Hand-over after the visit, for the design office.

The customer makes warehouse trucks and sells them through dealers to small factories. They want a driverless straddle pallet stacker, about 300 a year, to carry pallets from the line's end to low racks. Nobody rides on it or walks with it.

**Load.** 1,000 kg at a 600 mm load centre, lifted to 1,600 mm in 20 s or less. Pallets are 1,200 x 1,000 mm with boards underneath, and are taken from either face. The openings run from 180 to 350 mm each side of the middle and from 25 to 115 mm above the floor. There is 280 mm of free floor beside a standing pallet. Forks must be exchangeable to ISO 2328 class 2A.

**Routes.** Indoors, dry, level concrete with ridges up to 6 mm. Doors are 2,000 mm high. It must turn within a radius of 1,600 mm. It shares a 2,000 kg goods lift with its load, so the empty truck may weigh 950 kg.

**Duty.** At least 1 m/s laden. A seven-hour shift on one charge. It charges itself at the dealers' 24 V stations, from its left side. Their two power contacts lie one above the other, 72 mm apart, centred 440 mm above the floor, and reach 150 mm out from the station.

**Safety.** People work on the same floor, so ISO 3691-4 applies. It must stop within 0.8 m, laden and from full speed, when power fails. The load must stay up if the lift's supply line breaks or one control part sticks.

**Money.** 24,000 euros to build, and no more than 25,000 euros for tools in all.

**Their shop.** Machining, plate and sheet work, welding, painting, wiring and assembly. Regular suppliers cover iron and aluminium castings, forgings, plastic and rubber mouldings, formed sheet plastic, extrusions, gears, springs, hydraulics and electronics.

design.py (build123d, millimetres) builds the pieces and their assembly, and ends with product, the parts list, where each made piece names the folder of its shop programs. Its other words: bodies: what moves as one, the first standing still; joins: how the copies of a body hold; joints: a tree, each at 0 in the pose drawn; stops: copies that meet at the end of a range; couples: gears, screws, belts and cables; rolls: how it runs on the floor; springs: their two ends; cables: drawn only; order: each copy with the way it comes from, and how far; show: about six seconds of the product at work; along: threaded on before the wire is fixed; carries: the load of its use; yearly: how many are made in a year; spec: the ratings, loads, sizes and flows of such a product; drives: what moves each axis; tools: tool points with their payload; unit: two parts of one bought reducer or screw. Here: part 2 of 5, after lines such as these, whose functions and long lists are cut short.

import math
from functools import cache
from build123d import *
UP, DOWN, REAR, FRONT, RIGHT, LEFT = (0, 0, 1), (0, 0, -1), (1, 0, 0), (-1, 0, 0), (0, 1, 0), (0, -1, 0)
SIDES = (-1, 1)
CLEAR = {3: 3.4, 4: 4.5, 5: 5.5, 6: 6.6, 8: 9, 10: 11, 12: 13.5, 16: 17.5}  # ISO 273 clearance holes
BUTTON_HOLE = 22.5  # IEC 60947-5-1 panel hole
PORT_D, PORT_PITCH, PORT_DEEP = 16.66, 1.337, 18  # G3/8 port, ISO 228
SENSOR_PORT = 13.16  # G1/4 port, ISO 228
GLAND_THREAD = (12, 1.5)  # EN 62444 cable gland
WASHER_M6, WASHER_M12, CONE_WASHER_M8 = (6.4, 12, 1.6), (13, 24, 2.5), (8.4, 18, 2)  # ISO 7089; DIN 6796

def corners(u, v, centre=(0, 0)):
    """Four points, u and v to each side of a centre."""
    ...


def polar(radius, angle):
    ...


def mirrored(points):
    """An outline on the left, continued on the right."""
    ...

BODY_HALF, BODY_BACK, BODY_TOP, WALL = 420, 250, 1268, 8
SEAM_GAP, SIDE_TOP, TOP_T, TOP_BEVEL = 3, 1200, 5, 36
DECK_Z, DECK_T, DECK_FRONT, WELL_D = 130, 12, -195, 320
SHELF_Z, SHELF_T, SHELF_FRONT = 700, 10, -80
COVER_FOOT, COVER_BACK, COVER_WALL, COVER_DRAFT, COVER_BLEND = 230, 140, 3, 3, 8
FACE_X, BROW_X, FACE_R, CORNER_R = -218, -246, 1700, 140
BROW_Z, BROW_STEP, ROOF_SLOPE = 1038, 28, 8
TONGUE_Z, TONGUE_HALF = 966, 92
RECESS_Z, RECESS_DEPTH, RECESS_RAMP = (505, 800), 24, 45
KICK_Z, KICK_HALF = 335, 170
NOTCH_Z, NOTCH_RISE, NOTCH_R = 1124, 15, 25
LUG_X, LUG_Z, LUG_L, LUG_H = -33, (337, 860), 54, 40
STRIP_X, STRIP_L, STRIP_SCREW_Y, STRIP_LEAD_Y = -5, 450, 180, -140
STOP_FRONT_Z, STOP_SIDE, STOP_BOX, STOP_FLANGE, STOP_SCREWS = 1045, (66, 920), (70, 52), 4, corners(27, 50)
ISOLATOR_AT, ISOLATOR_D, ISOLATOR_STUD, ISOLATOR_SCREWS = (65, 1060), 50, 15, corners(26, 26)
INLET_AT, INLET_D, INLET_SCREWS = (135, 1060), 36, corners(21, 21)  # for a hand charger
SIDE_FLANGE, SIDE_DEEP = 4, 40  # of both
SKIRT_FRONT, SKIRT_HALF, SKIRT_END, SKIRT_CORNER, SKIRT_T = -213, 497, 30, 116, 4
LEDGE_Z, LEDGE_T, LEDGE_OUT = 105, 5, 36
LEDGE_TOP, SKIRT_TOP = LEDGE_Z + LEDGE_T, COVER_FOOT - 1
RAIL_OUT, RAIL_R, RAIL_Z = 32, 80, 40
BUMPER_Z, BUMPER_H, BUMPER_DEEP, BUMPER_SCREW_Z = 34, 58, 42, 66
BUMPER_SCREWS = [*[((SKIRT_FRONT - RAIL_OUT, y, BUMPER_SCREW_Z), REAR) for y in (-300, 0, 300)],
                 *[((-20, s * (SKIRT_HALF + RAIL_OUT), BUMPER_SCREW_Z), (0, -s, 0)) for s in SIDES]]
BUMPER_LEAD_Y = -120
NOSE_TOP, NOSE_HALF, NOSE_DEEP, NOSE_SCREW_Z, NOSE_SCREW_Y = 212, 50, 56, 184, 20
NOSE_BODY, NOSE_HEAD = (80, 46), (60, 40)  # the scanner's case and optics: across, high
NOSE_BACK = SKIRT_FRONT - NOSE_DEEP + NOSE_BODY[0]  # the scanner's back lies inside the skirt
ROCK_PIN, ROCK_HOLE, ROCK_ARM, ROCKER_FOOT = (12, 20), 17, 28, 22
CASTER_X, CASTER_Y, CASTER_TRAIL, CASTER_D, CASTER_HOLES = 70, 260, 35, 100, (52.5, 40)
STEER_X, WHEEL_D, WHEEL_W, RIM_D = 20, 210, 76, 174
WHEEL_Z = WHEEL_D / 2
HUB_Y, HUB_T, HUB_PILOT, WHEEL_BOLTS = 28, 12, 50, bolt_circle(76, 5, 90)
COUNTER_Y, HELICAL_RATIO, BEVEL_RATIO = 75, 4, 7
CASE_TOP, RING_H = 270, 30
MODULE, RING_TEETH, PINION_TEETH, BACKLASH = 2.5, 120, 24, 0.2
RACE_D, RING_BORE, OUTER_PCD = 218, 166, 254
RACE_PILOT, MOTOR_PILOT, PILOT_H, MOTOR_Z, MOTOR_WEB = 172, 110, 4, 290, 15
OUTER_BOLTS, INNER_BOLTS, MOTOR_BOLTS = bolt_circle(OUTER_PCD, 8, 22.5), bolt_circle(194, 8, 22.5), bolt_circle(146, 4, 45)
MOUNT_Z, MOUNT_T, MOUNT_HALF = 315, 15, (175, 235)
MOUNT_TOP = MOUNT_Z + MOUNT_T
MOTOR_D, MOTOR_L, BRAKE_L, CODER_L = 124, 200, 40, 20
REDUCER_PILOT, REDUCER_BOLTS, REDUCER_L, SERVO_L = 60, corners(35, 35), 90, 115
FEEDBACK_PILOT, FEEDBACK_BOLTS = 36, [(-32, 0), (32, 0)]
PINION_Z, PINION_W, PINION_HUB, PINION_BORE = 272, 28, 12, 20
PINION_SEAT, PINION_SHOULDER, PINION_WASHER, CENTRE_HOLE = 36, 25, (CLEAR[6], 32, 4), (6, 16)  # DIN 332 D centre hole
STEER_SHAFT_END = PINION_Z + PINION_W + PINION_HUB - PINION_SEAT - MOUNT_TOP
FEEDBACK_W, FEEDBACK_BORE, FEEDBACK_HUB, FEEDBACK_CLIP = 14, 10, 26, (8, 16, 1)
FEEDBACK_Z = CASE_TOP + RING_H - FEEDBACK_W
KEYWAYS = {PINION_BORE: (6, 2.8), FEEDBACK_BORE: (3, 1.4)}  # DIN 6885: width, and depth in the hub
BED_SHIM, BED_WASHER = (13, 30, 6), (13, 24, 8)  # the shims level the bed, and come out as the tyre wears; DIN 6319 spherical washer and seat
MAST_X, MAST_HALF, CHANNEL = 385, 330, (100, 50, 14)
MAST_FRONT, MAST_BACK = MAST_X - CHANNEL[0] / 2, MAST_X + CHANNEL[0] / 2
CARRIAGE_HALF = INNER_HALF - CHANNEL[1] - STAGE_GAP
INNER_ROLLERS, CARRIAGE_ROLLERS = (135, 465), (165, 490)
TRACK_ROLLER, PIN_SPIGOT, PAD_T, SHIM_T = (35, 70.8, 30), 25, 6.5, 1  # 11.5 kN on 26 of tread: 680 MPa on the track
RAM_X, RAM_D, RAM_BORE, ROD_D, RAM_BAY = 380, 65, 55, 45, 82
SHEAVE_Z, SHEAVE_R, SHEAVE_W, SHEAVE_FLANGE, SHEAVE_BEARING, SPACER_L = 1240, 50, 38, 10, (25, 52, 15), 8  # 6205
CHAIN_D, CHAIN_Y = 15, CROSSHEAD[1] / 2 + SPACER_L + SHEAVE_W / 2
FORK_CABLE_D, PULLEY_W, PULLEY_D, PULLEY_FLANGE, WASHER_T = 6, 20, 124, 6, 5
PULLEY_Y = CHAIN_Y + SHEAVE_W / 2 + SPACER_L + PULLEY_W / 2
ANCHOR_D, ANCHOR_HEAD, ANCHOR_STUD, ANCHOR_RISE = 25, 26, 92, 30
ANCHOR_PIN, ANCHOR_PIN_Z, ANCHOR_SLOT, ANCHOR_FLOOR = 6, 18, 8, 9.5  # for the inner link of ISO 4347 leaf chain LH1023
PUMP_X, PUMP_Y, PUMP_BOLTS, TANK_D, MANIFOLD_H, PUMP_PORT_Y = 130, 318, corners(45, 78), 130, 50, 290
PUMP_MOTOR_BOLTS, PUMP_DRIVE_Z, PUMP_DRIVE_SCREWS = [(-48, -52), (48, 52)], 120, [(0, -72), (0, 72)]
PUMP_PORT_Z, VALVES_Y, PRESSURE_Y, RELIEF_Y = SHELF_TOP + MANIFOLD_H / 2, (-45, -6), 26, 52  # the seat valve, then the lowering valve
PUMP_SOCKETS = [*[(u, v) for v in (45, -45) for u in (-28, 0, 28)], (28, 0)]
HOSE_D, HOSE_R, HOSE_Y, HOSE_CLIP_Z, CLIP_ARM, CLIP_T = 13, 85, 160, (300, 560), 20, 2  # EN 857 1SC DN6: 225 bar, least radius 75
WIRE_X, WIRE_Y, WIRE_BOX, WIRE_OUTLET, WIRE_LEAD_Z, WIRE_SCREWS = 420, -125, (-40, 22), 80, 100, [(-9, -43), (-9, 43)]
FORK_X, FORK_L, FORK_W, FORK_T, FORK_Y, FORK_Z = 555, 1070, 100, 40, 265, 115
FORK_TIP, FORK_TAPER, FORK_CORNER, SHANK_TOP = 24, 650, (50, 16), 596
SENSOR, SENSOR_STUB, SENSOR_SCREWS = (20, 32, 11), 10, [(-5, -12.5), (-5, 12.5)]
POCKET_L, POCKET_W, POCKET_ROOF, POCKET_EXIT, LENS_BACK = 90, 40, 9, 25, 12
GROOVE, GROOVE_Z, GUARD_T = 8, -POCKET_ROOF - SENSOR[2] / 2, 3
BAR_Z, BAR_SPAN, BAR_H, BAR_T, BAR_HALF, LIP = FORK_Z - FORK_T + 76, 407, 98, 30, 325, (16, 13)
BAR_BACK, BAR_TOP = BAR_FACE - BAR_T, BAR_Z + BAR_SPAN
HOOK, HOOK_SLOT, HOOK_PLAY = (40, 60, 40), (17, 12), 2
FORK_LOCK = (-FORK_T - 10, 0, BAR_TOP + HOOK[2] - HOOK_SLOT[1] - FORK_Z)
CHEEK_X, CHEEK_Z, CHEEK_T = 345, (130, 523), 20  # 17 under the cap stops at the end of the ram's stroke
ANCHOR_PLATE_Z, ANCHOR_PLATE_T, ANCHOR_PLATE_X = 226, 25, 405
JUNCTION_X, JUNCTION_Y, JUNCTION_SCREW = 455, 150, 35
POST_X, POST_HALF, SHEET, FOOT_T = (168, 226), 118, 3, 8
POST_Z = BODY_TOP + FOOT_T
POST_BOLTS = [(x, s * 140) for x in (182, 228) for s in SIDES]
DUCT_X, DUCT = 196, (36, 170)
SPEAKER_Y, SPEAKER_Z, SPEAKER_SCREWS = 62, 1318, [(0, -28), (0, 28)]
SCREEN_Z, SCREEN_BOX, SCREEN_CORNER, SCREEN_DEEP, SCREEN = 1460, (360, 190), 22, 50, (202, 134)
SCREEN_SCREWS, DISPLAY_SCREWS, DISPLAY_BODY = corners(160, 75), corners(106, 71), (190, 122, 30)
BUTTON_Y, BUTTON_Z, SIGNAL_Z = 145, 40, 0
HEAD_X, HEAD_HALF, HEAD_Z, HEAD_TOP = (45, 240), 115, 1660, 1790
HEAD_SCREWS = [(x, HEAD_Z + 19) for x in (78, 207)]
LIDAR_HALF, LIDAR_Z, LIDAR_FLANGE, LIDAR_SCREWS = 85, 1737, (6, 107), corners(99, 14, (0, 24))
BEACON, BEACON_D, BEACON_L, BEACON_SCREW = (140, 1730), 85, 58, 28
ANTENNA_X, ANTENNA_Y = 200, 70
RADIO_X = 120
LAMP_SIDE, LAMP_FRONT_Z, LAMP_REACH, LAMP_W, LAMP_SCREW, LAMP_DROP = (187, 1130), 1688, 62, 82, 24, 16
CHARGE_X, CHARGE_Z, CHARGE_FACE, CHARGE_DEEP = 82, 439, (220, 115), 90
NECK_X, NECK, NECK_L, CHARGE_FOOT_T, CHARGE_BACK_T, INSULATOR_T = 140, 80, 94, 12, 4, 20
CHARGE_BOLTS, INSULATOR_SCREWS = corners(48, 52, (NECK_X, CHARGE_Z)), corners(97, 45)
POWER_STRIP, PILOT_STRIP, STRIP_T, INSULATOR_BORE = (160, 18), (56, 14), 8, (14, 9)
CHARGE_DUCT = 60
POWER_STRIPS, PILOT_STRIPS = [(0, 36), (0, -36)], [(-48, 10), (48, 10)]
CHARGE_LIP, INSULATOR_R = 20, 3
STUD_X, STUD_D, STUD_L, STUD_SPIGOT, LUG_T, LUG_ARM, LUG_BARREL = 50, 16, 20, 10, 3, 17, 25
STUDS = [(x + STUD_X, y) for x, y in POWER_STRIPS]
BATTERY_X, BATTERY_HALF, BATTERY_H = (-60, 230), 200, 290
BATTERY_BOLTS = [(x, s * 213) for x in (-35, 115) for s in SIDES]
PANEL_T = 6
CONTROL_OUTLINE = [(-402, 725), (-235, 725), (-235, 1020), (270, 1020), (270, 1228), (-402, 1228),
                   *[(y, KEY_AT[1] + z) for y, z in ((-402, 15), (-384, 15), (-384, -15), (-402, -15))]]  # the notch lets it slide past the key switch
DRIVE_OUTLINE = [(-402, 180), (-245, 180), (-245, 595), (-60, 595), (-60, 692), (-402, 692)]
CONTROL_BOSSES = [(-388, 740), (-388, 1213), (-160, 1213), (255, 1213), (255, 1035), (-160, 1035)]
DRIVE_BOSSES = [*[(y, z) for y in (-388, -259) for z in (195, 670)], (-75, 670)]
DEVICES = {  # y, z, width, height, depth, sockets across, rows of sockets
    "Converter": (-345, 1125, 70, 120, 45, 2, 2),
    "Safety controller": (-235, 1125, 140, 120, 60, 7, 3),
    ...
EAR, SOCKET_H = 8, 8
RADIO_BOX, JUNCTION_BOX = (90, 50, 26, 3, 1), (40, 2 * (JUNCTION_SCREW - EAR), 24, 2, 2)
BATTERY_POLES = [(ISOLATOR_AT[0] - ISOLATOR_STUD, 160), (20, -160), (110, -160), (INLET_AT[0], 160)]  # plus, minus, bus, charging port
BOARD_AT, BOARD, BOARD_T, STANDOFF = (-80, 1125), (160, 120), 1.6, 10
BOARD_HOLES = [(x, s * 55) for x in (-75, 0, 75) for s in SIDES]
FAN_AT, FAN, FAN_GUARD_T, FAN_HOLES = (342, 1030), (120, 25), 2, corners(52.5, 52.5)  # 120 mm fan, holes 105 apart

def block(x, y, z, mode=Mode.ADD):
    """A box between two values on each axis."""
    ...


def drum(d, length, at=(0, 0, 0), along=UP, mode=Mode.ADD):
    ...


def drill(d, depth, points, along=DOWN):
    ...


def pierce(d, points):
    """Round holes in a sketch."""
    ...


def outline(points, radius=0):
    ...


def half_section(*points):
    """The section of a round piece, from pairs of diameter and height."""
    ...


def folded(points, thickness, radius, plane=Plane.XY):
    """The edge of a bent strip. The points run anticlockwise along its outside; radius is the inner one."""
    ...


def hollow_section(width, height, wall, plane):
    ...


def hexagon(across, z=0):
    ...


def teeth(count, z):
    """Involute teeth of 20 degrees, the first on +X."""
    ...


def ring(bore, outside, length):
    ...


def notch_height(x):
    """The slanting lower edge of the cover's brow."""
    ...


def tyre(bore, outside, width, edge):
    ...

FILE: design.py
def make_carriage_cheek():
    """Drawn in X and Z."""
    with BuildPart() as part:
        with BuildSketch():
            add(outline([(CHEEK_X, CHEEK_Z[0]), (MAST_BACK, CHEEK_Z[0]), (BAR_BACK, BAR_Z + 25), (BAR_BACK, BAR_TOP - 30), (MAST_BACK, CHEEK_Z[1]), (CHEEK_X, CHEEK_Z[1])]))
            pierce(PIN_SPIGOT, [(MAST_X, z) for z in CARRIAGE_ROLLERS])
        extrude(amount=CHEEK_T)
    return part.part


def make_anchor_plate():
    """Its bay lets the ram pass."""
    with BuildPart() as part:
        with BuildSketch():
            add(outline(mirrored([(ANCHOR_PLATE_X, CHEEK_T - CARRIAGE_HALF), (BAR_BACK, CHEEK_T - CARRIAGE_HALF)])))
            pierce(RAM_BAY, [(RAM_X, 0)])
            pierce(CLEAR[16], [(RAM_X + SHEAVE_R, s * CHAIN_Y) for s in SIDES])
            pierce(GLAND_THREAD[0], [(RAM_X + SHEAVE_R, PULLEY_Y)])
            pierce(4, [(JUNCTION_X, JUNCTION_Y + s * JUNCTION_SCREW) for s in SIDES])
        extrude(amount=ANCHOR_PLATE_T)
        drill(5, 14, [(WIRE_X, WIRE_Y, 0)], UP)
    return part.part


def fork_hook():
    """As it hangs on the upper lip."""
    x, y, z = HOOK
    with BuildPart() as part:
        block((-x, 0), (-y / 2, y / 2), (-HOOK_SLOT[1], z - HOOK_SLOT[1]))
        block((-HOOK_SLOT[0], 0), (-y / 2, y / 2), (-HOOK_SLOT[1], 0), Mode.SUBTRACT)
    return part.part


def make_fork():
    """From the inside of the heel. The tip sensor's pocket is open from below, and its lead is laid into a groove along the right side."""
    top, half, pocket, hook = SHANK_TOP - FORK_Z, FORK_W / 2, FORK_L - POCKET_L, fork_hook()
    with BuildPart() as part:
        with BuildSketch(Plane.XZ) as side:
            add(outline([(0, 0), (0, top - 10), (-10, top), (-FORK_T, top), (-FORK_T, -FORK_T), (FORK_L - FORK_TAPER, -FORK_T),
                         (FORK_L - 8, -FORK_TIP), (FORK_L, 4 - FORK_TIP), (FORK_L, -4), (FORK_L - 8, 0)]))
            fillet(side.vertices().sort_by_distance((0, 0, 0))[0], 15)
            fillet(side.vertices().sort_by_distance((-FORK_T, -FORK_T, 0))[0], 40)
        extrude(amount=half, both=True)
        for s in SIDES:
            extrude(outline([(FORK_L - FORK_CORNER[0], s * half), (FORK_L, s * half), (FORK_L, s * (half - FORK_CORNER[1]))]), -FORK_T, mode=Mode.SUBTRACT)
        add([Pos(-FORK_T, 0, BAR_TOP - FORK_Z) * hook, Pos(-FORK_T, 0, BAR_Z - HOOK_PLAY - FORK_Z) * Rot(180, 0, 0) * hook])
        drill(10, HOOK[2] - HOOK_SLOT[1], [FORK_LOCK])
        block((pocket, FORK_L), (-POCKET_W / 2, POCKET_W / 2), (-FORK_T, -POCKET_ROOF), Mode.SUBTRACT)
        block((pocket, pocket + POCKET_EXIT), (0, half), (-FORK_T, -POCKET_ROOF), Mode.SUBTRACT)
        block((-FORK_T, pocket), (half - GROOVE, half), (GROOVE_Z - GROOVE / 2, GROOVE_Z + GROOVE / 2), Mode.SUBTRACT)
        drill(3, 7.5, [(FORK_L - LENS_BACK + x, y, -POCKET_ROOF) for x, y in SENSOR_SCREWS], UP)
    return part.part


def make_lead_guard():
    """A rubber strip, bonded in, that closes the fork's groove over the lead."""
    with BuildPart() as part:
        block((-25, FORK_L - POCKET_L), (-GUARD_T, 0), (-GROOVE / 2, GROOVE / 2))
    return part.part


# ---------------------------------------------------------------- skirt

def skirt_path(out):
    """The skirt's outline, moved outward; it runs anticlockwise from the right rear end."""
    corner = SKIRT_CORNER + out * (2 - math.sqrt(2))
    front, half = SKIRT_FRONT - out, SKIRT_HALF + out
    return mirrored([(SKIRT_END, half), (front + corner, half), (front, half - corner)])


def skirt_plate(out, radius, front, half, thickness):
    """A plate that wraps the body from the front."""
    inside = mirrored([(SKIRT_END, -BODY_HALF - 1), (0, -BODY_HALF - 1), (0, -half), (front + 80, -half), (front, 80 - half)])
    with BuildPart() as part:
        with BuildSketch() as sketch:
            add(outline([*skirt_path(out), *inside]))
            fillet([v for v in sketch.vertices() if v.X < 0 and (v.X < SKIRT_FRONT + 1 or abs(v.Y) > SKIRT_HALF - 1)], radius)
        extrude(amount=thickness)
    return part.part


def make_skirt_top():
    return skirt_plate(0, 2 * SKIRT_T, -180, 400, SKIRT_T)


def make_skirt_ledge():
    return skirt_plate(LEDGE_OUT, RAIL_R + LEDGE_OUT - RAIL_OUT, -142, 362, LEDGE_T)


def make_skirt_wall():
    with BuildPart() as part:
        extrude(folded([(SKIRT_END, BODY_HALF + 1), *skirt_path(0), (SKIRT_END, -BODY_HALF - 1)], SKIRT_T, SKIRT_T), SKIRT_TOP - SKIRT_T - LEDGE_TOP, dir=UP)
        with BuildSketch(Plane.YZ.offset(SKIRT_FRONT)):  # the nose scanner's window
            with Locations((0, NOSE_SCREW_Z - LEDGE_TOP)):
                Rectangle(NOSE_BODY[0] + 2, NOSE_BODY[1] + 2)
                Rectangle(NOSE_HEAD[0] - 6, NOSE_BODY[1] / 2 + NOSE_HEAD[1] + 1, align=(Align.CENTER, Align.MAX))
        extrude(amount=SKIRT_T, mode=Mode.SUBTRACT)
    return part.part


def make_bumper_rail():
    with BuildPart() as part:
        extrude(folded(skirt_path(RAIL_OUT), SKIRT_T, RAIL_R - SKIRT_T), LEDGE_Z - RAIL_Z, dir=UP)
        for (x, y, z), way in BUMPER_SCREWS:
            drill(CLEAR[5], SKIRT_T, [(x, y, z - RAIL_Z)], way)
        drill(14, SKIRT_T, [(SKIRT_FRONT - RAIL_OUT, BUMPER_LEAD_Y, BUMPER_SCREW_Z - RAIL_Z)], REAR)
    return part.part


def make_nose_bracket():
    """Bridges the skirt's window from behind, and carries the nose scanner."""
    half, depth = NOSE_HALF - 2, NOSE_BACK + SHEET - SKIRT_FRONT - SKIRT_T
    with BuildPart() as part:
        extrude(folded([(-half, depth), (-half, 0), (half, 0), (half, depth)], SHEET, SHEET, Plane.XZ), NOSE_BODY[1] / 2, both=True)
        drill(CLEAR[5], SHEET, [(s * NOSE_SCREW_Y, 0, SHEET) for s in SIDES])
        drill(14, SHEET, [(0, 0, SHEET)])
    return part.part


def make_nose_hood():
    with BuildPart() as part:
        extrude(folded([(NOSE_HALF, -40), (NOSE_HALF, 0), (-NOSE_HALF, 0), (-NOSE_HALF, -40)], SHEET, SHEET, Plane.YZ), NOSE_DEEP, dir=FRONT)
    return part.part


# ---------------------------------------------------------------- cover

ROOF = Plane((COVER_BACK, 0, BODY_TOP)).rotated((0, -ROOF_SLOPE, 0))
STRIP_PLANE = Plane(ROOF.from_local_coords((STRIP_X - COVER_BACK, 0, 0)), ROOF.x_dir, ROOF.z_dir)


def cover_flank(side, z):
    """The cover's drafted side at a screw."""
    return Plane((LUG_X, side * (BODY_HALF + LUG_X * math.tan(math.radians(COVER_DRAFT))), z),
                 (*polar(1, side * COVER_DRAFT), 0), (*polar(1, side * (90 + COVER_DRAFT)), 0))


def cover_plan(front, inset, z, back):
    """A bowed front, round corners and drafted sides."""
    lean, half = math.tan(math.radians(COVER_DRAFT)), BODY_HALF - inset
    with BuildSketch(Plane.XY.offset(z)) as plan:
        with Locations((front + FACE_R, 0)):
            Circle(FACE_R - inset)
        add(outline(mirrored([(x, -half - x * lean) for x in (front - 10, back)])), mode=Mode.INTERSECT)
        fillet([v for v in plan.vertices() if v.X < 0 and abs(v.Y) > 1], CORNER_R - inset)
    return plan.sketch


def trapezium(x, low, high, radius):
    """Across the cover at x; low and high are a half width and a height."""
    return Plane.YZ.offset(x) * outline([(-low[0], low[1]), low, high, (-high[0], high[1])], radius)


def is_crease(edge, part):
    first, second = [face.normal_at(edge @ 0.5) for face in part.faces() if edge in face.edges()]
    return first.get_angle(second) > 2


def brow_step(inset, back):
    """Plans from the face out to the brow, along an S-curve."""
    plans, depth, height = [], FACE_X - BROW_X, BROW_STEP + 2 * COVER_BLEND
    for k in range(7):
        turn = math.radians(70) * (k / 3 - 1)
        slope = math.atan(1.3 * depth / height * math.cos(turn)) if 0 < k < 6 else 0
        front = FACE_X - depth * (1 + math.sin(turn) / math.sin(math.radians(70))) / 2 - inset * (1 - math.cos(slope))
        plans.append(cover_plan(front, inset, BROW_Z + COVER_BLEND - height * (1 - k / 6) + inset * math.sin(slope), back))
    return plans


def cover_body(inset=0, past=0):
    """The cover as a solid. With an inset it is the room inside, which runs past the open foot and back."""
    back, foot, slant = COVER_BACK + past, COVER_FOOT - past, 1.4 * inset
    step = BROW_Z - BROW_STEP - COVER_BLEND, BROW_Z + COVER_BLEND
    with BuildPart() as brow:
        extrude(cover_plan(BROW_X, inset, step[1], back), BODY_TOP - BROW_Z + 50)
        split(bisect_by=ROOF.offset(-inset), keep=Keep.BOTTOM)
        chamfer([e for e in brow.faces().sort_by(Axis.Z)[-1].edges() if e.center().X < back - 1], TOP_BEVEL - 0.6 * inset)
        fillet([e for e in brow.edges() if e.center().X < back - 1 and e.bounding_box().min.Z > BROW_Z + 50 and abs((e % 0.5).dot(ROOF.z_dir)) < 0.2], 14 - inset)
    with BuildPart() as tongue:
        loft([trapezium(BROW_X - 10 + run, (TONGUE_HALF + 0.7 * run - inset, TONGUE_Z - run + slant), (TONGUE_HALF + 97 + 1.1 * run - 1.6 * inset, TONGUE_Z + 250), 24 + 0.7 * run - slant)
              for run in (0, 50)], ruled=True)
        extrude(cover_plan(BROW_X, inset, TONGUE_Z - 60, back), step[1] - TONGUE_Z + 80, mode=Mode.INTERSECT)
        fillet([e for e in tongue.faces().sort_by(Axis.X)[0].edges() if e.center().Z < step[1]], 2 * COVER_BLEND - inset)
    with BuildPart() as kick:
        loft([trapezium(FACE_X - 6 + run + inset, (KICK_HALF + 59 - run + 0.4 * inset, 100), (KICK_HALF + 4 - run + 0.4 * inset, KICK_Z + 4 - run + 0.4 * inset), 44 - 0.8 * run)
              for run in (0, 26)], ruled=True)
        fillet(kick.faces().sort_by(Axis.X)[-1].edges(), COVER_BLEND + inset)
    with BuildSketch(Plane.XZ) as recess:
        floor, low, high = FACE_X + RECESS_DEPTH + inset, RECESS_Z[0] - 0.3 * inset, RECESS_Z[1] + 0.3 * inset
        add(outline([(floor, low), (floor, high), (floor - 30, high + RECESS_RAMP), (floor - 30, low - RECESS_RAMP)]))
        fillet(recess.vertices().group_by(Axis.X)[-1], 4 * COVER_BLEND + inset)
    with BuildPart() as face:
        extrude(cover_plan(FACE_X, inset, foot, back), step[0] - foot)
        extrude(recess.sketch, BODY_HALF, both=True, mode=Mode.SUBTRACT)
        add(kick.part, mode=Mode.SUBTRACT)
        fillet([e for e in face.edges() if is_crease(e, face.part) and foot + 1 < e.center().Z < step[0] - 1 and e.center().X < 0], 2 * COVER_BLEND - inset)
    with BuildPart() as part:
        loft(brow_step(inset, back))
        add([face.part, brow.part, tongue.part])
    return part.part


def cover_notch():
    """What is trimmed from each side, drawn in X and Z."""
    far = COVER_BACK + 10
    with BuildSketch() as sketch:
        add(outline([(0, COVER_FOOT - 10), (far, COVER_FOOT - 10), (far, notch_height(far)), (0, NOTCH_Z)]))
        fillet(sketch.vertices().group_by(Axis.X)[0].sort_by(Axis.Y)[-1], NOTCH_R)
    return sketch.sketch


def cover_holes():
    """Diameter and entry plane of each hole."""
    return [(BUTTON_HOLE, Plane((BROW_X, 0, STOP_FRONT_Z), z_dir=FRONT)),
            *[(CLEAR[6], cover_flank(s, z)) for s in SIDES for z in LUG_Z],
            *[(d, STRIP_PLANE.shift_origin(STRIP_PLANE.origin + (0, y, 0))) for d, y in ((CLEAR[4], -STRIP_SCREW_Y), (CLEAR[4], STRIP_SCREW_Y), (9, STRIP_LEAD_Y))]]


def make_cover():
    skin, room = cover_body(), cover_body(COVER_WALL, past=20)
    with BuildPart() as part:
        add(skin)
        add(room, mode=Mode.SUBTRACT)
        extrude(Plane.XZ * cover_notch(), BODY_HALF + 20, both=True, mode=Mode.SUBTRACT)
        for d, plane in cover_holes():
            drill(d, 3 * COVER_WALL, [plane.offset(COVER_WALL).origin], -plane.z_dir)
    return part.part


# ---------------------------------------------------------------- post, screen box and head

def make_post_foot():
    with BuildPart() as part:
        with BuildSketch():
            with Locations((DUCT_X + 2, 0)):
                RectangleRounded(96, 312, 10)
            with Locations((DUCT_X, 0)):
                RectangleRounded(*DUCT, 10, mode=Mode.SUBTRACT)
            pierce(CLEAR[8], POST_BOLTS)
        extrude(amount=FOOT_T)
    return part.part


def make_post():
    depth = POST_X[1] - POST_X[0] - SHEET
    with BuildPart() as part:
        extrude(folded(mirrored([(depth, POST_HALF), (0, POST_HALF)]), SHEET, SHEET), HEAD_Z - POST_Z, dir=UP)
        with BuildSketch(Plane.YZ):
            with Locations((0, SCREEN_Z - POST_Z)):
                RectangleRounded(170, 70, 10)
            with Locations(*[(s * SPEAKER_Y, SPEAKER_Z - POST_Z) for s in SIDES]):
                Circle(23)
                with Locations(*SPEAKER_SCREWS):
                    Circle(3 / 2)
        extrude(amount=SHEET, mode=Mode.SUBTRACT)
    return part.part


def make_post_back():
    with BuildPart() as part:
        with BuildSketch():
            Rectangle(2 * POST_HALF, HEAD_Z - POST_Z, align=(Align.CENTER, Align.MIN))
        extrude(amount=SHEET)
    return part.part


def rim_path(size, corner):
    """Round a box with cut corners, from a butt seam in the middle of its underside."""
    x, y = size[0] / 2, size[1] / 2
    half = [(0.5, -y), *([(x - corner, -y), (x, corner - y), (x, y - corner), (x - corner, y)] if corner else [(x, -y), (x, y)])]
    return [*half, *[(-u, v) for u, v in reversed(half)]]


def make_screen_rim():
    with BuildPart() as part:
        extrude(folded(rim_path(SCREEN_BOX, SCREEN_CORNER), SHEET, 1.5 * SHEET), SCREEN_DEEP, dir=UP)
    return part.part


def pillar(d, length, screw):
    """Welded into a box, to carry its lid."""
    with BuildPart() as part:
        drum(d, length)
        drill(screw, 3 * screw, [(0, 0, length)])
    return part.part


def make_screen_pillar():
    return pillar(12, SCREEN_DEEP, 4)


def make_screen_back():
    with BuildPart() as part:
        with BuildSketch():
            add(outline(rim_path(SCREEN_BOX, SCREEN_CORNER)[1:-1], 2.5 * SHEET))
            RectangleRounded(170, 70, 10, mode=Mode.SUBTRACT)
        extrude(amount=SHEET)
    return part.part


def make_screen_front():
    with BuildPart() as part:
        with BuildSketch():
            add(outline(rim_path(SCREEN_BOX, SCREEN_CORNER)[1:-1], 2.5 * SHEET))
            RectangleRounded(DISPLAY_BODY[0] + 2, DISPLAY_BODY[1] + 2, 2, mode=Mode.SUBTRACT)
            pierce(BUTTON_HOLE, [(s * BUTTON_Y, z) for s in SIDES for z in (BUTTON_Z, SIGNAL_Z)])
            pierce(CLEAR[4], SCREEN_SCREWS)
            pierce(3, DISPLAY_SCREWS)
        extrude(amount=SHEET)
    return part.part


def make_head_tray():
    """Floor, front and back of the head, with a flange on each side for the hood."""
    (front, back), half, height = HEAD_X, HEAD_HALF - SHEET, HEAD_TOP - SHEET - HEAD_Z - 0.5
    flange = (front + 18, back - 18)
    with BuildPart() as part:
        extrude(folded([(front, height), (front, 0), (back, 0), (back, height)], SHEET, SHEET, Plane.XZ), half - 0.2, both=True)
        fillet(part.edges().filter_by(Axis.X).group_by(Axis.Z)[-1], 4)
        for s in SIDES:  # room for the flange, with a relief at each end
            block((flange[0] - 4, flange[1] + 4), (s * (half - 3 * SHEET), s * half), (0, SHEET), Mode.SUBTRACT)
        extrude(folded([(-half, 30), (-half, 0), (half, 0), (half, 30)], SHEET, SHEET, Plane.YZ.offset(flange[0])), flange[1] - flange[0], dir=REAR)
        block((front, front + SHEET), (-LIDAR_HALF - 2, LIDAR_HALF + 2), (LIDAR_Z - HEAD_Z - 2, height), Mode.SUBTRACT)
        with BuildSketch():
            with Locations((DUCT_X, 0)):
                RectangleRounded(*DUCT, 10)
            with Locations(*[(RADIO_X + s * (RADIO_BOX[1] / 2 + EAR), 0) for s in SIDES]):
                Circle(CLEAR[4] / 2)
        extrude(amount=SHEET, mode=Mode.SUBTRACT)
        drill(3, 2 * half, [(x, -half, z - HEAD_Z) for x, z in HEAD_SCREWS], RIGHT)
        drill(CLEAR[5], SHEET, [(front, s * LAMP_SCREW, LAMP_FRONT_Z - HEAD_Z) for s in SIDES], REAR)
        drill(14, SHEET, [(front, 0, LAMP_FRONT_Z - HEAD_Z)], REAR)
        drill(CLEAR[3], SHEET, [(front, y, LIDAR_Z - HEAD_Z + z) for y, z in LIDAR_SCREWS], REAR)
    return part.part


def make_head_hood():
    height = HEAD_TOP - HEAD_Z
    with BuildPart() as part:
        extrude(folded([(HEAD_HALF, 0), (HEAD_HALF, height), (-HEAD_HALF, height), (-HEAD_HALF, 0)], SHEET, SHEET, Plane.YZ.offset(HEAD_X[0])), HEAD_X[1] - HEAD_X[0], dir=REAR)
        across = lambda points: [(x, -HEAD_HALF, z - HEAD_Z) for x, z in points]
        drill(CLEAR[3], 2 * HEAD_HALF, across(HEAD_SCREWS), RIGHT)
        drill(CLEAR[4], 2 * HEAD_HALF, across([(BEACON[0] + s * BEACON_SCREW, BEACON[1]) for s in SIDES]), RIGHT)
        drill(14, 2 * HEAD_HALF, across([BEACON]), RIGHT)
        drill(12.5, SHEET, [(ANTENNA_X, s * ANTENNA_Y, height) for s in SIDES])
    return part.part


def make_lamp_bracket():
    half, reach = LAMP_W / 2 + SHEET, LAMP_REACH + 14
    with BuildPart() as part:
        extrude(folded([(-half, reach), (-half, 0), (half, 0), (half, reach)], SHEET, SHEET, Plane.XZ), 16, both=True)
        fillet(part.edges().filter_by(Axis.X).group_by(Axis.Z)[-1], 12)
        drill(CLEAR[5], 2 * half, [(-half, 0, LAMP_REACH)], REAR)
        drill(CLEAR[5], SHEET, [(s * LAMP_SCREW, 0, SHEET) for s in SIDES])
        drill(14, SHEET, [(0, 0, SHEET)])
    return part.part

# ---------------------------------------------------------------- charging block and electrical panels

def make_charge_foot():
    """Drawn in X and Z."""
    with BuildPart() as part:
        with BuildSketch():
            with Locations((NECK_X, CHARGE_Z)):
                RectangleRounded(122, 130, 8)
            pierce(CHARGE_DUCT, [(NECK_X, CHARGE_Z)])
            pierce(8, CHARGE_BOLTS)
        extrude(amount=CHARGE_FOOT_T)
    return part.part


def make_charge_neck():
    with BuildPart() as part:
        extrude(hollow_section(NECK, NECK, 4, Plane.XY), NECK_L)
    return part.part


def make_charge_back():
    with BuildPart() as part:
        with BuildSketch():
            with Locations((-CHARGE_LIP / 2, 0)):
                RectangleRounded(CHARGE_FACE[0] + CHARGE_LIP, CHARGE_FACE[1], 2.5 * SHEET)
            pierce(CHARGE_DUCT, [(NECK_X - CHARGE_X, 0)])
        extrude(amount=CHARGE_BACK_T)
    return part.part


def make_charge_pillar():
    return pillar(14, CHARGE_DEEP, 6)


def make_charge_rim():
    with BuildPart() as part:
        extrude(folded(rim_path(CHARGE_FACE, 0), SHEET, 1.5 * SHEET), CHARGE_DEEP, dir=UP)
    return part.part


def strip_screws(size, centre=(0, 0)):
    return [(centre[0] + s * (size[0] - size[1]) / 2, centre[1]) for s in SIDES]


CONTACT_SCREWS = [p for size, centres in ((POWER_STRIP, POWER_STRIPS), (PILOT_STRIP, PILOT_STRIPS)) for c in centres for p in strip_screws(size, c)]


def make_insulator():
    with BuildPart() as part:
        with BuildSketch():
            RectangleRounded(*CHARGE_FACE, 2.5 * SHEET)
            pierce(CLEAR[6], CONTACT_SCREWS + INSULATOR_SCREWS)
            pierce(STUD_D + 1, STUDS)
        extrude(amount=INSULATOR_T)
        fillet(part.faces().sort_by(Axis.Z)[-1].outer_wire().edges(), INSULATOR_R)
        with BuildSketch(Plane.XY.offset(INSULATOR_T)):
            for (length, width), centres in ((POWER_STRIP, POWER_STRIPS), (PILOT_STRIP, PILOT_STRIPS)):
                with Locations(*centres):
                    SlotOverall(length + 0.6, width + 0.6)
        extrude(amount=-STRIP_T, mode=Mode.SUBTRACT)
        drill(*INSULATOR_BORE, [(x, y, INSULATOR_T) for x, y in INSULATOR_SCREWS])
    return part.part


def contact_strip(size):
    with BuildPart() as part:
        with BuildSketch():
            SlotOverall(*size)
            pierce(6, strip_screws(size))
        extrude(amount=STRIP_T)
    return part.part


def make_power_strip():
    with BuildPart() as part:
        add(contact_strip(POWER_STRIP))
        drill(STUD_SPIGOT, STRIP_T, [(STUD_X, 0, STRIP_T)])
    return part.part


def make_power_stud():
    """Brazed into its strip. It stands clear through the insulator, so that the lug is clamped on copper alone."""
    spigot = STUD_SPIGOT - 0.1
    with BuildPart() as part:
        revolve(half_section((0, -STUD_L), (STUD_D, -STUD_L), (STUD_D, 0), (spigot, 0), (spigot, STRIP_T - 0.5), (spigot - 1, STRIP_T), (0, STRIP_T)))
        drill(8, 16, [(0, 0, -STUD_L)], UP)
    return part.part


def make_pilot_strip():
    return contact_strip(PILOT_STRIP)


def device_screws(low):
    """Y and Z of the screws of the units below or above the shelf."""
    return [(y, z + s * (height / 2 + EAR)) for y, z, _, height, *_ in DEVICES.values() if (z < SHELF_Z) == low for s in SIDES]


def make_control_panel():
    with BuildPart() as part:
        with BuildSketch():
            add(outline(CONTROL_OUTLINE, 8))
            pierce(CLEAR[8], CONTROL_BOSSES)
            pierce(4, device_screws(low=False))
            pierce(3, [(BOARD_AT[0] + y, BOARD_AT[1] + z) for y, z in BOARD_HOLES])
        extrude(amount=PANEL_T)
    return part.part


def make_drive_panel():
    with BuildPart() as part:
        with BuildSketch():
            add(outline(DRIVE_OUTLINE, 8))
            pierce(CLEAR[8], DRIVE_BOSSES)
            pierce(4, device_screws(low=True))
        extrude(amount=PANEL_T)
    return part.part


def make_io_board():
    with BuildPart() as part:
        with BuildSketch():
            Rectangle(*BOARD)
            pierce(3.2, BOARD_HOLES)
        extrude(amount=BOARD_T)
    return part.part


# ---------------------------------------------------------------- standard parts

HEADS = {3: (5.5, 2.5), 4: (7, 3), 5: (8.5, 4), 6: (10, 5), 8: (13, 6), 10: (16, 8), 12: (18, 10)}  # ISO 4762: head, key
DOMES = {3: (5.7, 1.65, 2), 4: (7.6, 2.2, 2.5), 5: (9.5, 2.75, 3), 6: (10.5, 3.3, 4)}  # ISO 7380: head, height, key
NUT_H, CLIP_Z = 14.8, ANCHOR_D + 0.2


@cache
def cap_screw(d, length):
    head, key = HEADS[d]
    with BuildPart() as part:
        revolve(half_section((0, -length), (d - 1, -length), (d, 0.5 - length), (d, 0), (head, 0), (head, 0.9 * d), (head - 0.2 * d, d), (0, d)))
        extrude(hexagon(key, d), -0.55 * d, mode=Mode.SUBTRACT)
    return part.part


@cache
def button_screw(d, length):
    head, height, key = DOMES[d]
    with BuildPart() as part:
        revolve(half_section((0, -length), (d - 1, -length), (d, 0.5 - length), (d, 0), (head, 0), (head, 0.15 * height), (0.85 * head, 0.6 * height), (0.5 * head, height), (0, height)))
        extrude(hexagon(key, height), -0.6 * height, mode=Mode.SUBTRACT)
    return part.part


@cache
def set_screw(d, length):
    with BuildPart() as part:
        revolve(half_section((0, -length), (d - 1.2, -length), (d, 0.6 - length), (d, 0), (0, 0)))
        extrude(hexagon(d / 2), -d / 2, mode=Mode.SUBTRACT)
    return part.part


@cache
def nut(d, across, height):
    with BuildPart() as part:
        extrude(hexagon(across), height)
        drill(d, height, [(0, 0, height)])
    return part.part


@cache
def lock_nut(d, across, metal, height):
    with BuildPart() as part:
        extrude(hexagon(across), metal)
        drum(0.9 * across, height)
        drill(d, height, [(0, 0, height)])
    return part.part


def make_pad_screw():
    with BuildPart() as part:
        revolve(half_section((0, -20), (6.4, -20), (8, -19.2), (8, -4.96), (17.92, 0), (0, 0)))
        extrude(hexagon(5), -3.5, mode=Mode.SUBTRACT)
    return part.part


@cache
def hex_bolt(d, length, across, head):
    with BuildPart() as part:
        extrude(hexagon(across), head)
        drum(d, length, along=DOWN)
    return part.part


def make_anchor_pin():
    """From under its head; a groove takes the clip."""
    d, end = ANCHOR_PIN - 0.04, CLIP_Z + 3
    with BuildPart() as part:
        revolve(half_section((0, -2), (9, -2), (9, 0), (d, 0), (d, CLIP_Z), (5, CLIP_Z), (5, CLIP_Z + 0.75), (d, CLIP_Z + 0.75), (d, end - 0.5), (d - 1, end), (0, end)))
    return part.part


def e_clip(groove, outside, thickness):
    with BuildPart() as part:
        add(ring(groove, outside, thickness))
        block((0, outside), (-0.41 * groove, 0.41 * groove), (0, thickness), Mode.SUBTRACT)
    return part.part


def make_rock_pin():
    """m6, driven into a reamed hole."""
    d, length = ROCK_PIN
    with BuildPart() as part:
        drum(d + 0.015, length)
        chamfer(part.edges().filter_by(GeomType.CIRCLE), 0.8)
    return part.part


def make_cable_gland():
    with BuildPart() as part:
        extrude(hexagon(15), 3.5)
        revolve(half_section((0, -8), (12, -8), (12, 5.5), (16.8, 5.5), (16.8, 16), (12, 22), (0, 22)))
        drill(FORK_CABLE_D, 30, [(0, 0, 22)])
    return part.part


def make_grease_nipple():
    with BuildPart() as part:
        extrude(hexagon(7), 3)
        revolve(half_section((2, -5.5), (6, -5.5), (6, 3), (4.6, 5), (6.5, 7.5), (4.6, 10), (2, 10)))
    return part.part


def make_hose_clip():
    """A band round the hose, its two ends under one screw."""
    outside = HOSE_D + 2 * CLIP_T
    with BuildPart() as part:
        block((-9, CLIP_ARM), (-8, 8), (0, CLIP_T))
        drum(outside, 16, (CLIP_ARM, -8, outside / 2), RIGHT)
        drill(HOSE_D, 16, [(CLIP_ARM, -8, outside / 2)], RIGHT)
        drill(CLEAR[8], CLIP_T, [(0, 0, CLIP_T)])
    return part.part


def make_charge_lug():
    with BuildPart() as part:
        with BuildSketch():
            with Locations((0, LUG_ARM / 2)):
                SlotCenterToCenter(LUG_ARM, 18, rotation=90)
            pierce(CONE_WASHER_M8[0], [(0, 0)])
        extrude(amount=LUG_T)
        drum(14, LUG_BARREL, (0, LUG_ARM, 0))
    return part.part


def inner_ring(bearing):
    return ring(bearing[0], bearing[0] + 8.6, bearing[2])


def outer_ring(bearing):
    return ring(bearing[0] + 9.2, bearing[1], bearing[2])


@cache
def cable_bush(hole, length=SHEET):
    """Its flange stands on Z = 0."""
    with BuildPart() as part:
        revolve(half_section((hole - 3, -length), (hole - 0.8, -length), (hole + 0.08, 0.5 - length), (hole + 0.08, 0), (hole + 4, 0), (hole + 4, 1.5), (hole - 2, 1.5), (hole - 3, 1)))
    return part.part


def make_standoff():
    with BuildPart() as part:
        extrude(hexagon(5.5), STANDOFF)
        drum(3, 5, along=DOWN)
        drill(3, 7, [(0, 0, STANDOFF)])
    return part.part


def make_hose_fitting():
    with BuildPart() as part:
        drum(PORT_D, 12, along=DOWN)
        extrude(hexagon(22), 10)
        drum(19, 28)
        drill(8, 40, [(0, 0, 28)])
    return part.part


def make_pad_shim():
    """Changed for a thicker or thinner one to set the mast's side play."""
    return ring(CLEAR[8], 45, SHIM_T)


def make_bed_washer():  # the spherical washer and its seat are drawn as one ring
    return ring(*BED_WASHER)


def make_track_inner():
    with BuildPart() as part:
        revolve(half_section((TRACK_ROLLER[0], 0), (52, 0), (52, 6), (60, 6), (60, TRACK_ROLLER[2] - 6), (52, TRACK_ROLLER[2] - 6), (52, TRACK_ROLLER[2]), (TRACK_ROLLER[0], TRACK_ROLLER[2])))
    return part.part


def make_track_roller():
    _, d, width = TRACK_ROLLER
    with BuildPart() as part:
        revolve(half_section((52.2, 0.5), (d - 3, 0.5), (d, 2), (d, width - 2), (d - 3, width - 0.5), (52.2, width - 0.5), (52.2, width - 5.9), (60.1, width - 5.9), (60.1, 5.9), (52.2, 5.9)))
    return part.part


# ---------------------------------------------------------------- bought drive units

GEAR_Z = (226, 246)
SHAFT_D, SHAFT_Z = 19, 240
MOTOR_TOP = MOTOR_Z + MOTOR_L
MOTOR_LEAD = (-76, -30, MOTOR_TOP - 24)
WHEEL_AXIS = Plane((0, 0, WHEEL_Z), x_dir=REAR, z_dir=RIGHT)


def input_section(play=0):
    d = 2 * COUNTER_Y / (HELICAL_RATIO + 1) + play
    return half_section((0, GEAR_Z[0] - play), (d, GEAR_Z[0] - play), (d, CASE_TOP - 6 + play), (d - 4, CASE_TOP - 6 + play), (d - 4, CASE_TOP), (0, CASE_TOP))


def countershaft_section(play=0):
    """Helical wheel above, bevel pinion below; teeth are drawn at their pitch faces."""
    wheel = 2 * COUNTER_Y * HELICAL_RATIO / (HELICAL_RATIO + 1) - 0.4 + 20 * play
    cone = lambda r: (2 * r / BEVEL_RATIO - 0.4 + play, WHEEL_Z + r)
    return half_section((0, WHEEL_Z + 43), cone(43), cone(64), (25 + play, WHEEL_Z + 64), (25 + play, GEAR_Z[0] - play), (wheel, GEAR_Z[0] - play),
                        (wheel, GEAR_Z[1] + play), (25 + play, GEAR_Z[1] + play), (25 + play, GEAR_Z[1] + 14), (0, GEAR_Z[1] + 14))


def output_section(play=0):
    """Wheel flange, shaft and crown wheel, along Y."""
    cone = lambda r: (2 * r + play, COUNTER_Y + r / BEVEL_RATIO - play)
    return half_section((0, HUB_Y - 14), (HUB_PILOT - 2, HUB_Y - 14), (HUB_PILOT - 0.06, HUB_Y - 13), (HUB_PILOT - 0.06, HUB_Y), (100, HUB_Y), (100, HUB_Y + 15),
                        (40 + play, HUB_Y + 15), (40 + play, cone(43)[1]), cone(43), cone(63), (126 + play, 96 + play), (40 + play, 96 + play), (40 + play, 118), (0, 118))


def pilot(d, z, way=1):
    """The section of a centring spigot, 0.05 under size, that rises from z or hangs from it."""
    d, tip = d - 0.05, z + way * PILOT_H
    return half_section((d - 12, z), (d, z), (d, tip - way), (d - 2, tip), (d - 12, tip))


def make_gear_case():
    rooms = [revolve(input_section(0.1)), Pos(0, COUNTER_Y) * revolve(countershaft_section(0.1)), WHEEL_AXIS * revolve(output_section(0.1))]
    with BuildPart() as part:
        drum(286, 15, (0, 0, CASE_TOP), DOWN)
        drum(136, CASE_TOP - 216, (0, COUNTER_Y - 2, CASE_TOP), DOWN)
        drum(100, CASE_TOP - 216, (0, 0, CASE_TOP), DOWN)
        block((-45, 45), (44, 116), (WHEEL_Z, 216))
        drum(156, 72, (0, 44, WHEEL_Z), RIGHT)
        drum(90, 82, (0, 44, WHEEL_Z), RIGHT)
        for room in rooms:
            add(room, mode=Mode.SUBTRACT)
        drill(10, 15, [(x, y, CASE_TOP) for x, y in OUTER_BOLTS])
        revolve(pilot(RACE_D + 0.1, CASE_TOP))
    return part.part


def motor_shaft(length):
    """The motor's shaft, from its keyed end up."""
    with BuildPart() as part:
        drum(SHAFT_D, length, (0, 0, SHAFT_Z))
        block((0, SHAFT_D / 2 + 2), (-3, 3), (SHAFT_Z, CASE_TOP - 1))
    return part.part


def make_gearbox_input():
    with BuildPart() as part:
        revolve(input_section())
        drill(SHAFT_D, CASE_TOP - SHAFT_Z, [(0, 0, CASE_TOP)])
        block((0, SHAFT_D / 2 + 2.2), (-3, 3), (SHAFT_Z, CASE_TOP), Mode.SUBTRACT)
    return part.part


def make_countershaft():
    with BuildPart() as part:
        revolve(countershaft_section())
    return part.part


def make_gearbox_output():
    with BuildPart() as part:
        revolve(WHEEL_AXIS * output_section(), Axis((0, 0, WHEEL_Z), RIGHT))
        drill(10, 15, [(x, HUB_Y, WHEEL_Z + z) for x, z in WHEEL_BOLTS], RIGHT)
    return part.part


def make_motor_stator():
    """It stands on the fixed race of the slewing bearing, so that its leads don't turn with the steering."""
    with BuildPart() as part:
        drum(RING_BORE - 4, 12, (0, 0, MOTOR_Z))
        revolve(pilot(MOTOR_PILOT, MOTOR_Z, -1))
        drum(MOTOR_D, MOTOR_L, (0, 0, MOTOR_Z))
        with Locations((0, 0, MOTOR_Z + MOTOR_L / 2)), PolarLocations(MOTOR_D / 2, 20):
            Box(10, 8, 130, mode=Mode.SUBTRACT)  # between the fins
        block((-92, -50), (MOTOR_LEAD[1], -MOTOR_LEAD[1]), (MOTOR_TOP - 55, MOTOR_TOP))  # terminal box
        drill(SHAFT_D + 0.1, MOTOR_L, [(0, 0, MOTOR_TOP)])
        drill(71, MOTOR_L - 59.8, [(0, 0, MOTOR_TOP - 29.9)])
        drill(CLEAR[8], 12, [(x, y, MOTOR_Z) for x, y in MOTOR_BOLTS], UP)
    return part.part


def make_motor_rotor():
    with BuildPart() as part:
        add(motor_shaft(MOTOR_TOP + BRAKE_L + 12 - SHAFT_Z))
        drum(70, MOTOR_L - 60, (0, 0, MOTOR_Z + 30))
    return part.part


def make_brake():
    with BuildPart() as part:
        revolve(half_section((90, 0), (110, 0), (110, BRAKE_L - 3), (104, BRAKE_L), (SHAFT_D + 2, BRAKE_L), (SHAFT_D + 2, 8.6), (90, 8.6)))
        for d, length, start in ((10, 60, 50), (22, 30, 105)):  # hand release
            drum(d, length, (-start, 0, BRAKE_L - 15), FRONT)
    return part.part


def make_motor_encoder():
    with BuildPart() as part:
        drum(58, CODER_L)
        drill(SHAFT_D + 0.2, 14, [(0, 0, 0)], UP)
    return part.part


def make_slewing_gear():
    with BuildPart() as part:
        extrude(teeth(RING_TEETH, 0), RING_H)
        drill(RACE_D + 0.1, RING_H, [(0, 0, RING_H)])
        with Locations((0, 0, RING_H / 2 + 2)):
            Torus(RACE_D / 2, 7.05, mode=Mode.SUBTRACT)
        with Locations(*[(x, y, RING_H) for x, y in OUTER_BOLTS]):
            CounterBoreHole(CLEAR[10] / 2, 9, 11)
        drill(10, 20, [(0, OUTER_PCD / 2, RING_H)])
    return part.part


def make_slewing_race():
    """The inner ring with its row of balls. Its spigot centres it in the drive plate, and its web carries the motor."""
    top, web = MOUNT_Z - CASE_TOP, MOTOR_Z - CASE_TOP
    with BuildPart() as part:
        drum(RACE_D, top - web + MOTOR_WEB, (0, 0, web - MOTOR_WEB))
        with Locations((0, 0, RING_H / 2 + 2)):
            Torus(RACE_D / 2, 7)
        revolve(pilot(RACE_PILOT, top))
        drill(RING_BORE, top, [(0, 0, web)], UP)
        drill(MOTOR_PILOT, MOTOR_WEB, [(0, 0, web)])
        drill(8, MOTOR_WEB, [(x, y, web) for x, y in MOTOR_BOLTS])
        drill(10, 25, [(x, y, top) for x, y in INNER_BOLTS])
    return part.part


def make_steering_reducer():
    with BuildPart() as part:
        with BuildSketch():
            RectangleRounded(86, 86, 8)
            pierce(CLEAR[6], REDUCER_BOLTS)
        extrude(amount=10)
        drum(80, REDUCER_L)
        drum(REDUCER_PILOT - 0.05, 4, along=DOWN)
        drill(PINION_SHOULDER + 0.1, 30, [(0, 0, -4)], UP)
        drill(60.2, 20.2, [(0, 0, 19.9)], UP)
    return part.part


def shaft_key(bore, z):
    width, deep = KEYWAYS[bore]
    block((0, bore / 2 + deep - 0.2), (0.01 - width / 2, width / 2 - 0.01), z)


def make_steering_shaft():
    """The reducer's planet carrier and keyed output, with a shoulder and a tapped end."""
    d, end, shoulder = PINION_BORE - 0.02, STEER_SHAFT_END, STEER_SHAFT_END + PINION_SEAT
    with BuildPart() as part:
        revolve(half_section((0, end), (d - 2, end), (d, end + 1), (d, shoulder), (PINION_SHOULDER, shoulder), (PINION_SHOULDER, 20), (60, 20), (60, 40), (0, 40)))
        shaft_key(PINION_BORE, (end + 2, shoulder - 2))
        drill(*CENTRE_HOLE, [(0, 0, end)], UP)
    return part.part


def make_steering_servo():
    with BuildPart() as part:
        with BuildSketch() as sketch:
            Rectangle(60, 60)
            chamfer(sketch.vertices(), 7)
        extrude(amount=SERVO_L)
        for z in (SERVO_L - 50, SERVO_L - 15):
            drum(16, 42, (0, 0, z), LEFT)  # sockets
    return part.part


def make_angle_encoder():
    with BuildPart() as part:
        with BuildSketch():
            SlotOverall(80, 40)
            pierce(CLEAR[5], FEEDBACK_BOLTS)
        extrude(amount=6)
        drum(50, 55)
        drum(FEEDBACK_PILOT - 0.05, 4, along=DOWN)
        drill(FEEDBACK_BORE + 0.1, 24, [(0, 0, -4)], UP)
        drill(36.2, 2.2, [(0, 0, 19.9)], UP)
    return part.part


def make_encoder_shaft():
    """Keyed, with a groove for the clip under its pinion."""
    d, seat, (groove, _, clip) = FEEDBACK_BORE - 0.02, FEEDBACK_Z - MOUNT_TOP, FEEDBACK_CLIP
    under = seat - clip - 0.05
    with BuildPart() as part:
        revolve(half_section((0, under - 3), (d - 1, under - 3), (d, under - 2.5), (d, under), (groove, under), (groove, seat), (d, seat), (d, 20), (36, 20), (36, 22), (0, 22)))
        shaft_key(FEEDBACK_BORE, (seat + 3, seat + 23))
    return part.part


def make_wheel_hub():
    """Along its axis from the gearbox side."""
    web = (WHEEL_W / 2 - HUB_Y, WHEEL_W / 2 - HUB_Y + HUB_T)
    with BuildPart() as part:
        revolve(half_section((RIM_D - 24, 0), (RIM_D, 0), (RIM_D, WHEEL_W), (RIM_D - 24, WHEEL_W), (RIM_D - 24, web[1]), (HUB_PILOT, web[1]),
                             (HUB_PILOT, web[0] + 1), (HUB_PILOT + 2, web[0]), (RIM_D - 24, web[0])))
        drill(CLEAR[10], HUB_T, [(x, y, web[1]) for x, y in WHEEL_BOLTS])
    return part.part


def make_drive_tyre():
    return tyre(RIM_D, WHEEL_D, WHEEL_W, 4)


def make_caster_plate():
    with BuildPart() as part:
        with BuildSketch(Plane.XY.offset(DECK_Z)):
            RectangleRounded(135, 110, 12)
            pierce(CLEAR[8], corners(*CASTER_HOLES))
        extrude(amount=-6)
        drum(24, 23, (0, 0, DECK_Z), DOWN)
        drum(36, 4, (0, 0, DECK_Z - 22.1), DOWN)
    return part.part


def make_caster_fork():
    top, hub = DECK_Z - 6.05, CASTER_D / 2
    with BuildPart() as part:
        extrude(Plane.XZ * outline([(-28, top - 8), (CASTER_TRAIL - 12, hub - 14), (CASTER_TRAIL + 14, hub - 14), (CASTER_TRAIL + 14, hub + 30), (30, top - 8)]), 26, both=True)
        block((-60, 60), (-21, 21), (0, top - 15.9), Mode.SUBTRACT)
        drum(84, 15.9, (0, 0, top), DOWN)
        drum(14, 58, (CASTER_TRAIL, -29, hub), RIGHT)
        drill(24.1, 16, [(0, 0, top)])
    return part.part


def make_caster_wheel():
    return tyre(14.1, CASTER_D, 41, 3)


def make_manifold():
    with BuildPart() as part:
        with BuildSketch():
            RectangleRounded(120, 176, 8)
            pierce(CLEAR[8], PUMP_BOLTS)
        extrude(amount=10)
        block((-60, 60), (-65, 65), (0, MANIFOLD_H))
        drill(PORT_D, PORT_DEEP, [(60, PUMP_PORT_Y - PUMP_Y, MANIFOLD_H / 2)], FRONT)
        drum(22, 22, (-60, RELIEF_Y, MANIFOLD_H / 2), FRONT)  # relief valve
        drill(14, 20, [(-60, y, MANIFOLD_H / 2) for y in VALVES_Y], REAR)
        drill(SENSOR_PORT, 16, [(-60, PRESSURE_Y, MANIFOLD_H / 2)], REAR)
        drill(6, 15, [(x, y, MANIFOLD_H) for x, y in PUMP_MOTOR_BOLTS])
        drum(TANK_D - 10, 30, along=DOWN)  # the tank's spigot
        for s in SIDES:
            drill(6, 12, [(s * (TANK_D / 2 - 5), 0, -20)], (-s, 0, 0))
    return part.part


def make_oil_tank():
    with BuildPart() as part:
        drum(TANK_D, 330, along=DOWN)
        fillet(part.edges().sort_by(Axis.Z)[0], 20)
        drum(26, 105, (0, 0, -72), FRONT)  # filler neck
        drum(34, 45, (-105, 0, -86))  # and its vented cap
        drill(TANK_D - 10, 30, [(0, 0, 0)])
        drill(CLEAR[6], TANK_D, [(-TANK_D / 2, 0, -20)], REAR)
    return part.part


def make_pump_motor():
    with BuildPart() as part:
        drum(114, 210)
        chamfer(part.edges().sort_by(Axis.Z)[-1], 8)
        with BuildSketch():
            RectangleRounded(116, 124, 8)
            pierce(CLEAR[6], PUMP_MOTOR_BOLTS)
        extrude(amount=8)
        block((-57, -40), (-25, 25), (PUMP_DRIVE_Z - 80, PUMP_DRIVE_Z + 80))
        drill(5, 12, [(-57, 0, PUMP_DRIVE_Z + z) for _, z in PUMP_DRIVE_SCREWS], REAR)
    return part.part


def make_valve_coil():
    with BuildPart() as part:
        drum(36, 55)
        drum(14, 83, (0, 0, -18))
    return part.part


def make_pressure_sensor():
    with BuildPart() as part:
        extrude(hexagon(19), 10)
        drum(18, 45)
        drum(SENSOR_PORT, 12, along=DOWN)
    return part.part


def make_pump_drive():
    with BuildPart() as part:
        Box(90, 130, 45, align=(Align.CENTER, Align.CENTER, Align.MIN))
        with BuildSketch():
            RectangleRounded(30, 160, 3)
            pierce(CLEAR[5], PUMP_DRIVE_SCREWS)
        extrude(amount=3)
        with Locations(*[(u, v, 45) for u, v in PUMP_SOCKETS]):
            Cylinder(7, 8, align=(Align.CENTER, Align.CENTER, Align.MIN))
    return part.part


# ---------------------------------------------------------------- bought electrics

def make_battery():
    with BuildPart() as part:
        block(BATTERY_X, (-BATTERY_HALF, BATTERY_HALF), (0, BATTERY_H))
        fillet(part.edges().filter_by(Axis.Z), 8)
        block((BATTERY_X[0] + 10, 130), (-BATTERY_HALF - 24, BATTERY_HALF + 24), (0, 4))
        drill(CLEAR[8], 4, [(x, y, 4) for x, y in BATTERY_BOLTS])
        for x, y in BATTERY_POLES:
            drum(22, 10, (x, y, BATTERY_H))
        for s in SIDES:
            block((BATTERY_X[0], BATTERY_X[0] + 20), (s * 60, s * 160), (BATTERY_H - 70, BATTERY_H - 40), Mode.SUBTRACT)  # grips
    return part.part


def sockets(width, height, across, rows):
    levels = [0] if rows == 1 else [height / 2 - 16, 16 - height / 2, 0][:rows]
    return [((k + 0.5) * width / across - width / 2, v) for v in levels for k in range(across)]


@cache
def electric_unit(width, height, depth, across, rows):
    """A case with two ears, and its keyed sockets or studs on the front."""
    with BuildPart() as part:
        with BuildSketch():
            RectangleRounded(width, height, 4)
        extrude(amount=depth)
        with BuildSketch():
            RectangleRounded(min(width, 30), height + 2 * EAR + 12, 3)
            pierce(CLEAR[4], [(0, s * (height / 2 + EAR)) for s in SIDES])
        extrude(amount=3)
        with BuildSketch(Plane.XY.offset(depth)):
            with Locations(*sockets(width, height, across, rows)):
                RectangleRounded(14, 14, 3)
        extrude(amount=SOCKET_H)
        if rows == 2 and height > 130:
            with Locations((0, 0, depth)), GridLocations(12, 0, int(width / 12) - 1, 1):
                Box(7, height - 70, 24, mode=Mode.SUBTRACT)  # between the fins
    return part.part


def make_fan():
    with BuildPart() as part:
        with BuildSketch():
            RectangleRounded(FAN[0], FAN[0], 6)
            Circle(57, mode=Mode.SUBTRACT)
            Circle(21)
            with PolarLocations(39, 7):
                Rectangle(40, 4)
            pierce(CLEAR[4], FAN_HOLES)
        extrude(amount=FAN[1])
    return part.part


def make_fan_guard():
    with BuildPart() as part:
        with BuildSketch():
            RectangleRounded(FAN[0], FAN[0], 6)
            for radius in range(57, 20, -8):
                Circle(radius, mode=Mode.SUBTRACT)
                Circle(radius - 6)
            with PolarLocations(38, 4):
                Rectangle(42, 3)
            pierce(12, [(0, 0)])
            pierce(CLEAR[4], FAN_HOLES)
        extrude(amount=FAN_GUARD_T)
    return part.part


def make_wire_encoder():
    """Stands on the base plate, about its wire."""
    with BuildPart() as part:
        block(WIRE_BOX, (-35, 35), (0, 70))
        fillet(part.edges().filter_by(Axis.X).group_by(Axis.Z)[-1], 8)
        with BuildSketch():
            with Locations((WIRE_SCREWS[0][0], 0)):
                RectangleRounded(30, 100, 4)
            pierce(CLEAR[5], WIRE_SCREWS)
        extrude(amount=4)
        drum(12, WIRE_OUTLET)
    return part.part


def make_photo_sensor():
    """Its lens looks along +X from the origin; its socket is at the back."""
    deep, width, thick = SENSOR
    with BuildPart() as part:
        block((-deep, 0), (-width / 2, width / 2), (0, thick))
        drum(8, SENSOR_STUB, (-deep, 0, thick / 2), FRONT)
        drill(CLEAR[3], thick, [(x, y, thick) for x, y in SENSOR_SCREWS])
    return part.part


def side_unit(d, screws):
    """A round body that passes through the side plate, under a square flange."""
    size = 2 * screws[-1][0] + 14
    with BuildPart() as part:
        with BuildSketch():
            RectangleRounded(size, size, 6)
            pierce(CLEAR[5], screws)
        extrude(amount=SIDE_FLANGE)
        drum(d, SIDE_DEEP, along=DOWN)
    return part.part


def make_isolator():
    with BuildPart() as part:
        add(side_unit(ISOLATOR_D, ISOLATOR_SCREWS))
        drum(ISOLATOR_D, 14)
        with BuildSketch():  # the handle
            SlotOverall(ISOLATOR_D - 4, 14, rotation=90)
        extrude(amount=32)
        for s in SIDES:
            drum(10, 15, (s * ISOLATOR_STUD, 0, -SIDE_DEEP), DOWN)
    return part.part


def make_charge_inlet():
    with BuildPart() as part:
        add(side_unit(INLET_D, INLET_SCREWS))
        drum(INLET_D + 6, 20)  # the cap
        fillet(part.edges().sort_by(Axis.Z)[-1], 4)
    return part.part


def barrel_sensor(length):
    """M12 x 1, its face at the origin."""
    with BuildPart() as part:
        drum(12, length)
        chamfer(part.edges().filter_by(GeomType.CIRCLE), 0.6)
    return part.part


def make_bumper():
    section = Plane((SKIRT_END, SKIRT_HALF + RAIL_OUT, BUMPER_Z), x_dir=RIGHT, z_dir=REAR)
    with BuildPart() as part:
        with BuildSketch(section) as sketch:
            add(outline([(0, 0), (BUMPER_DEEP, 0), (BUMPER_DEEP, BUMPER_H - 16), (20, BUMPER_H - 16), (20, BUMPER_H), (0, BUMPER_H)]))
            fillet(sketch.vertices().group_by(Axis.X)[-1], 18)
            fillet(sketch.vertices().group_by(Axis.Y)[-1].sort_by(Axis.X)[-1], 6)
        with BuildLine(Plane.XY.offset(BUMPER_Z)):
            FilletPolyline(*skirt_path(RAIL_OUT), radius=RAIL_R)
        sweep()
        for point, way in BUMPER_SCREWS:
            drill(5, 10, [point], -Vector(way))
    return part.part
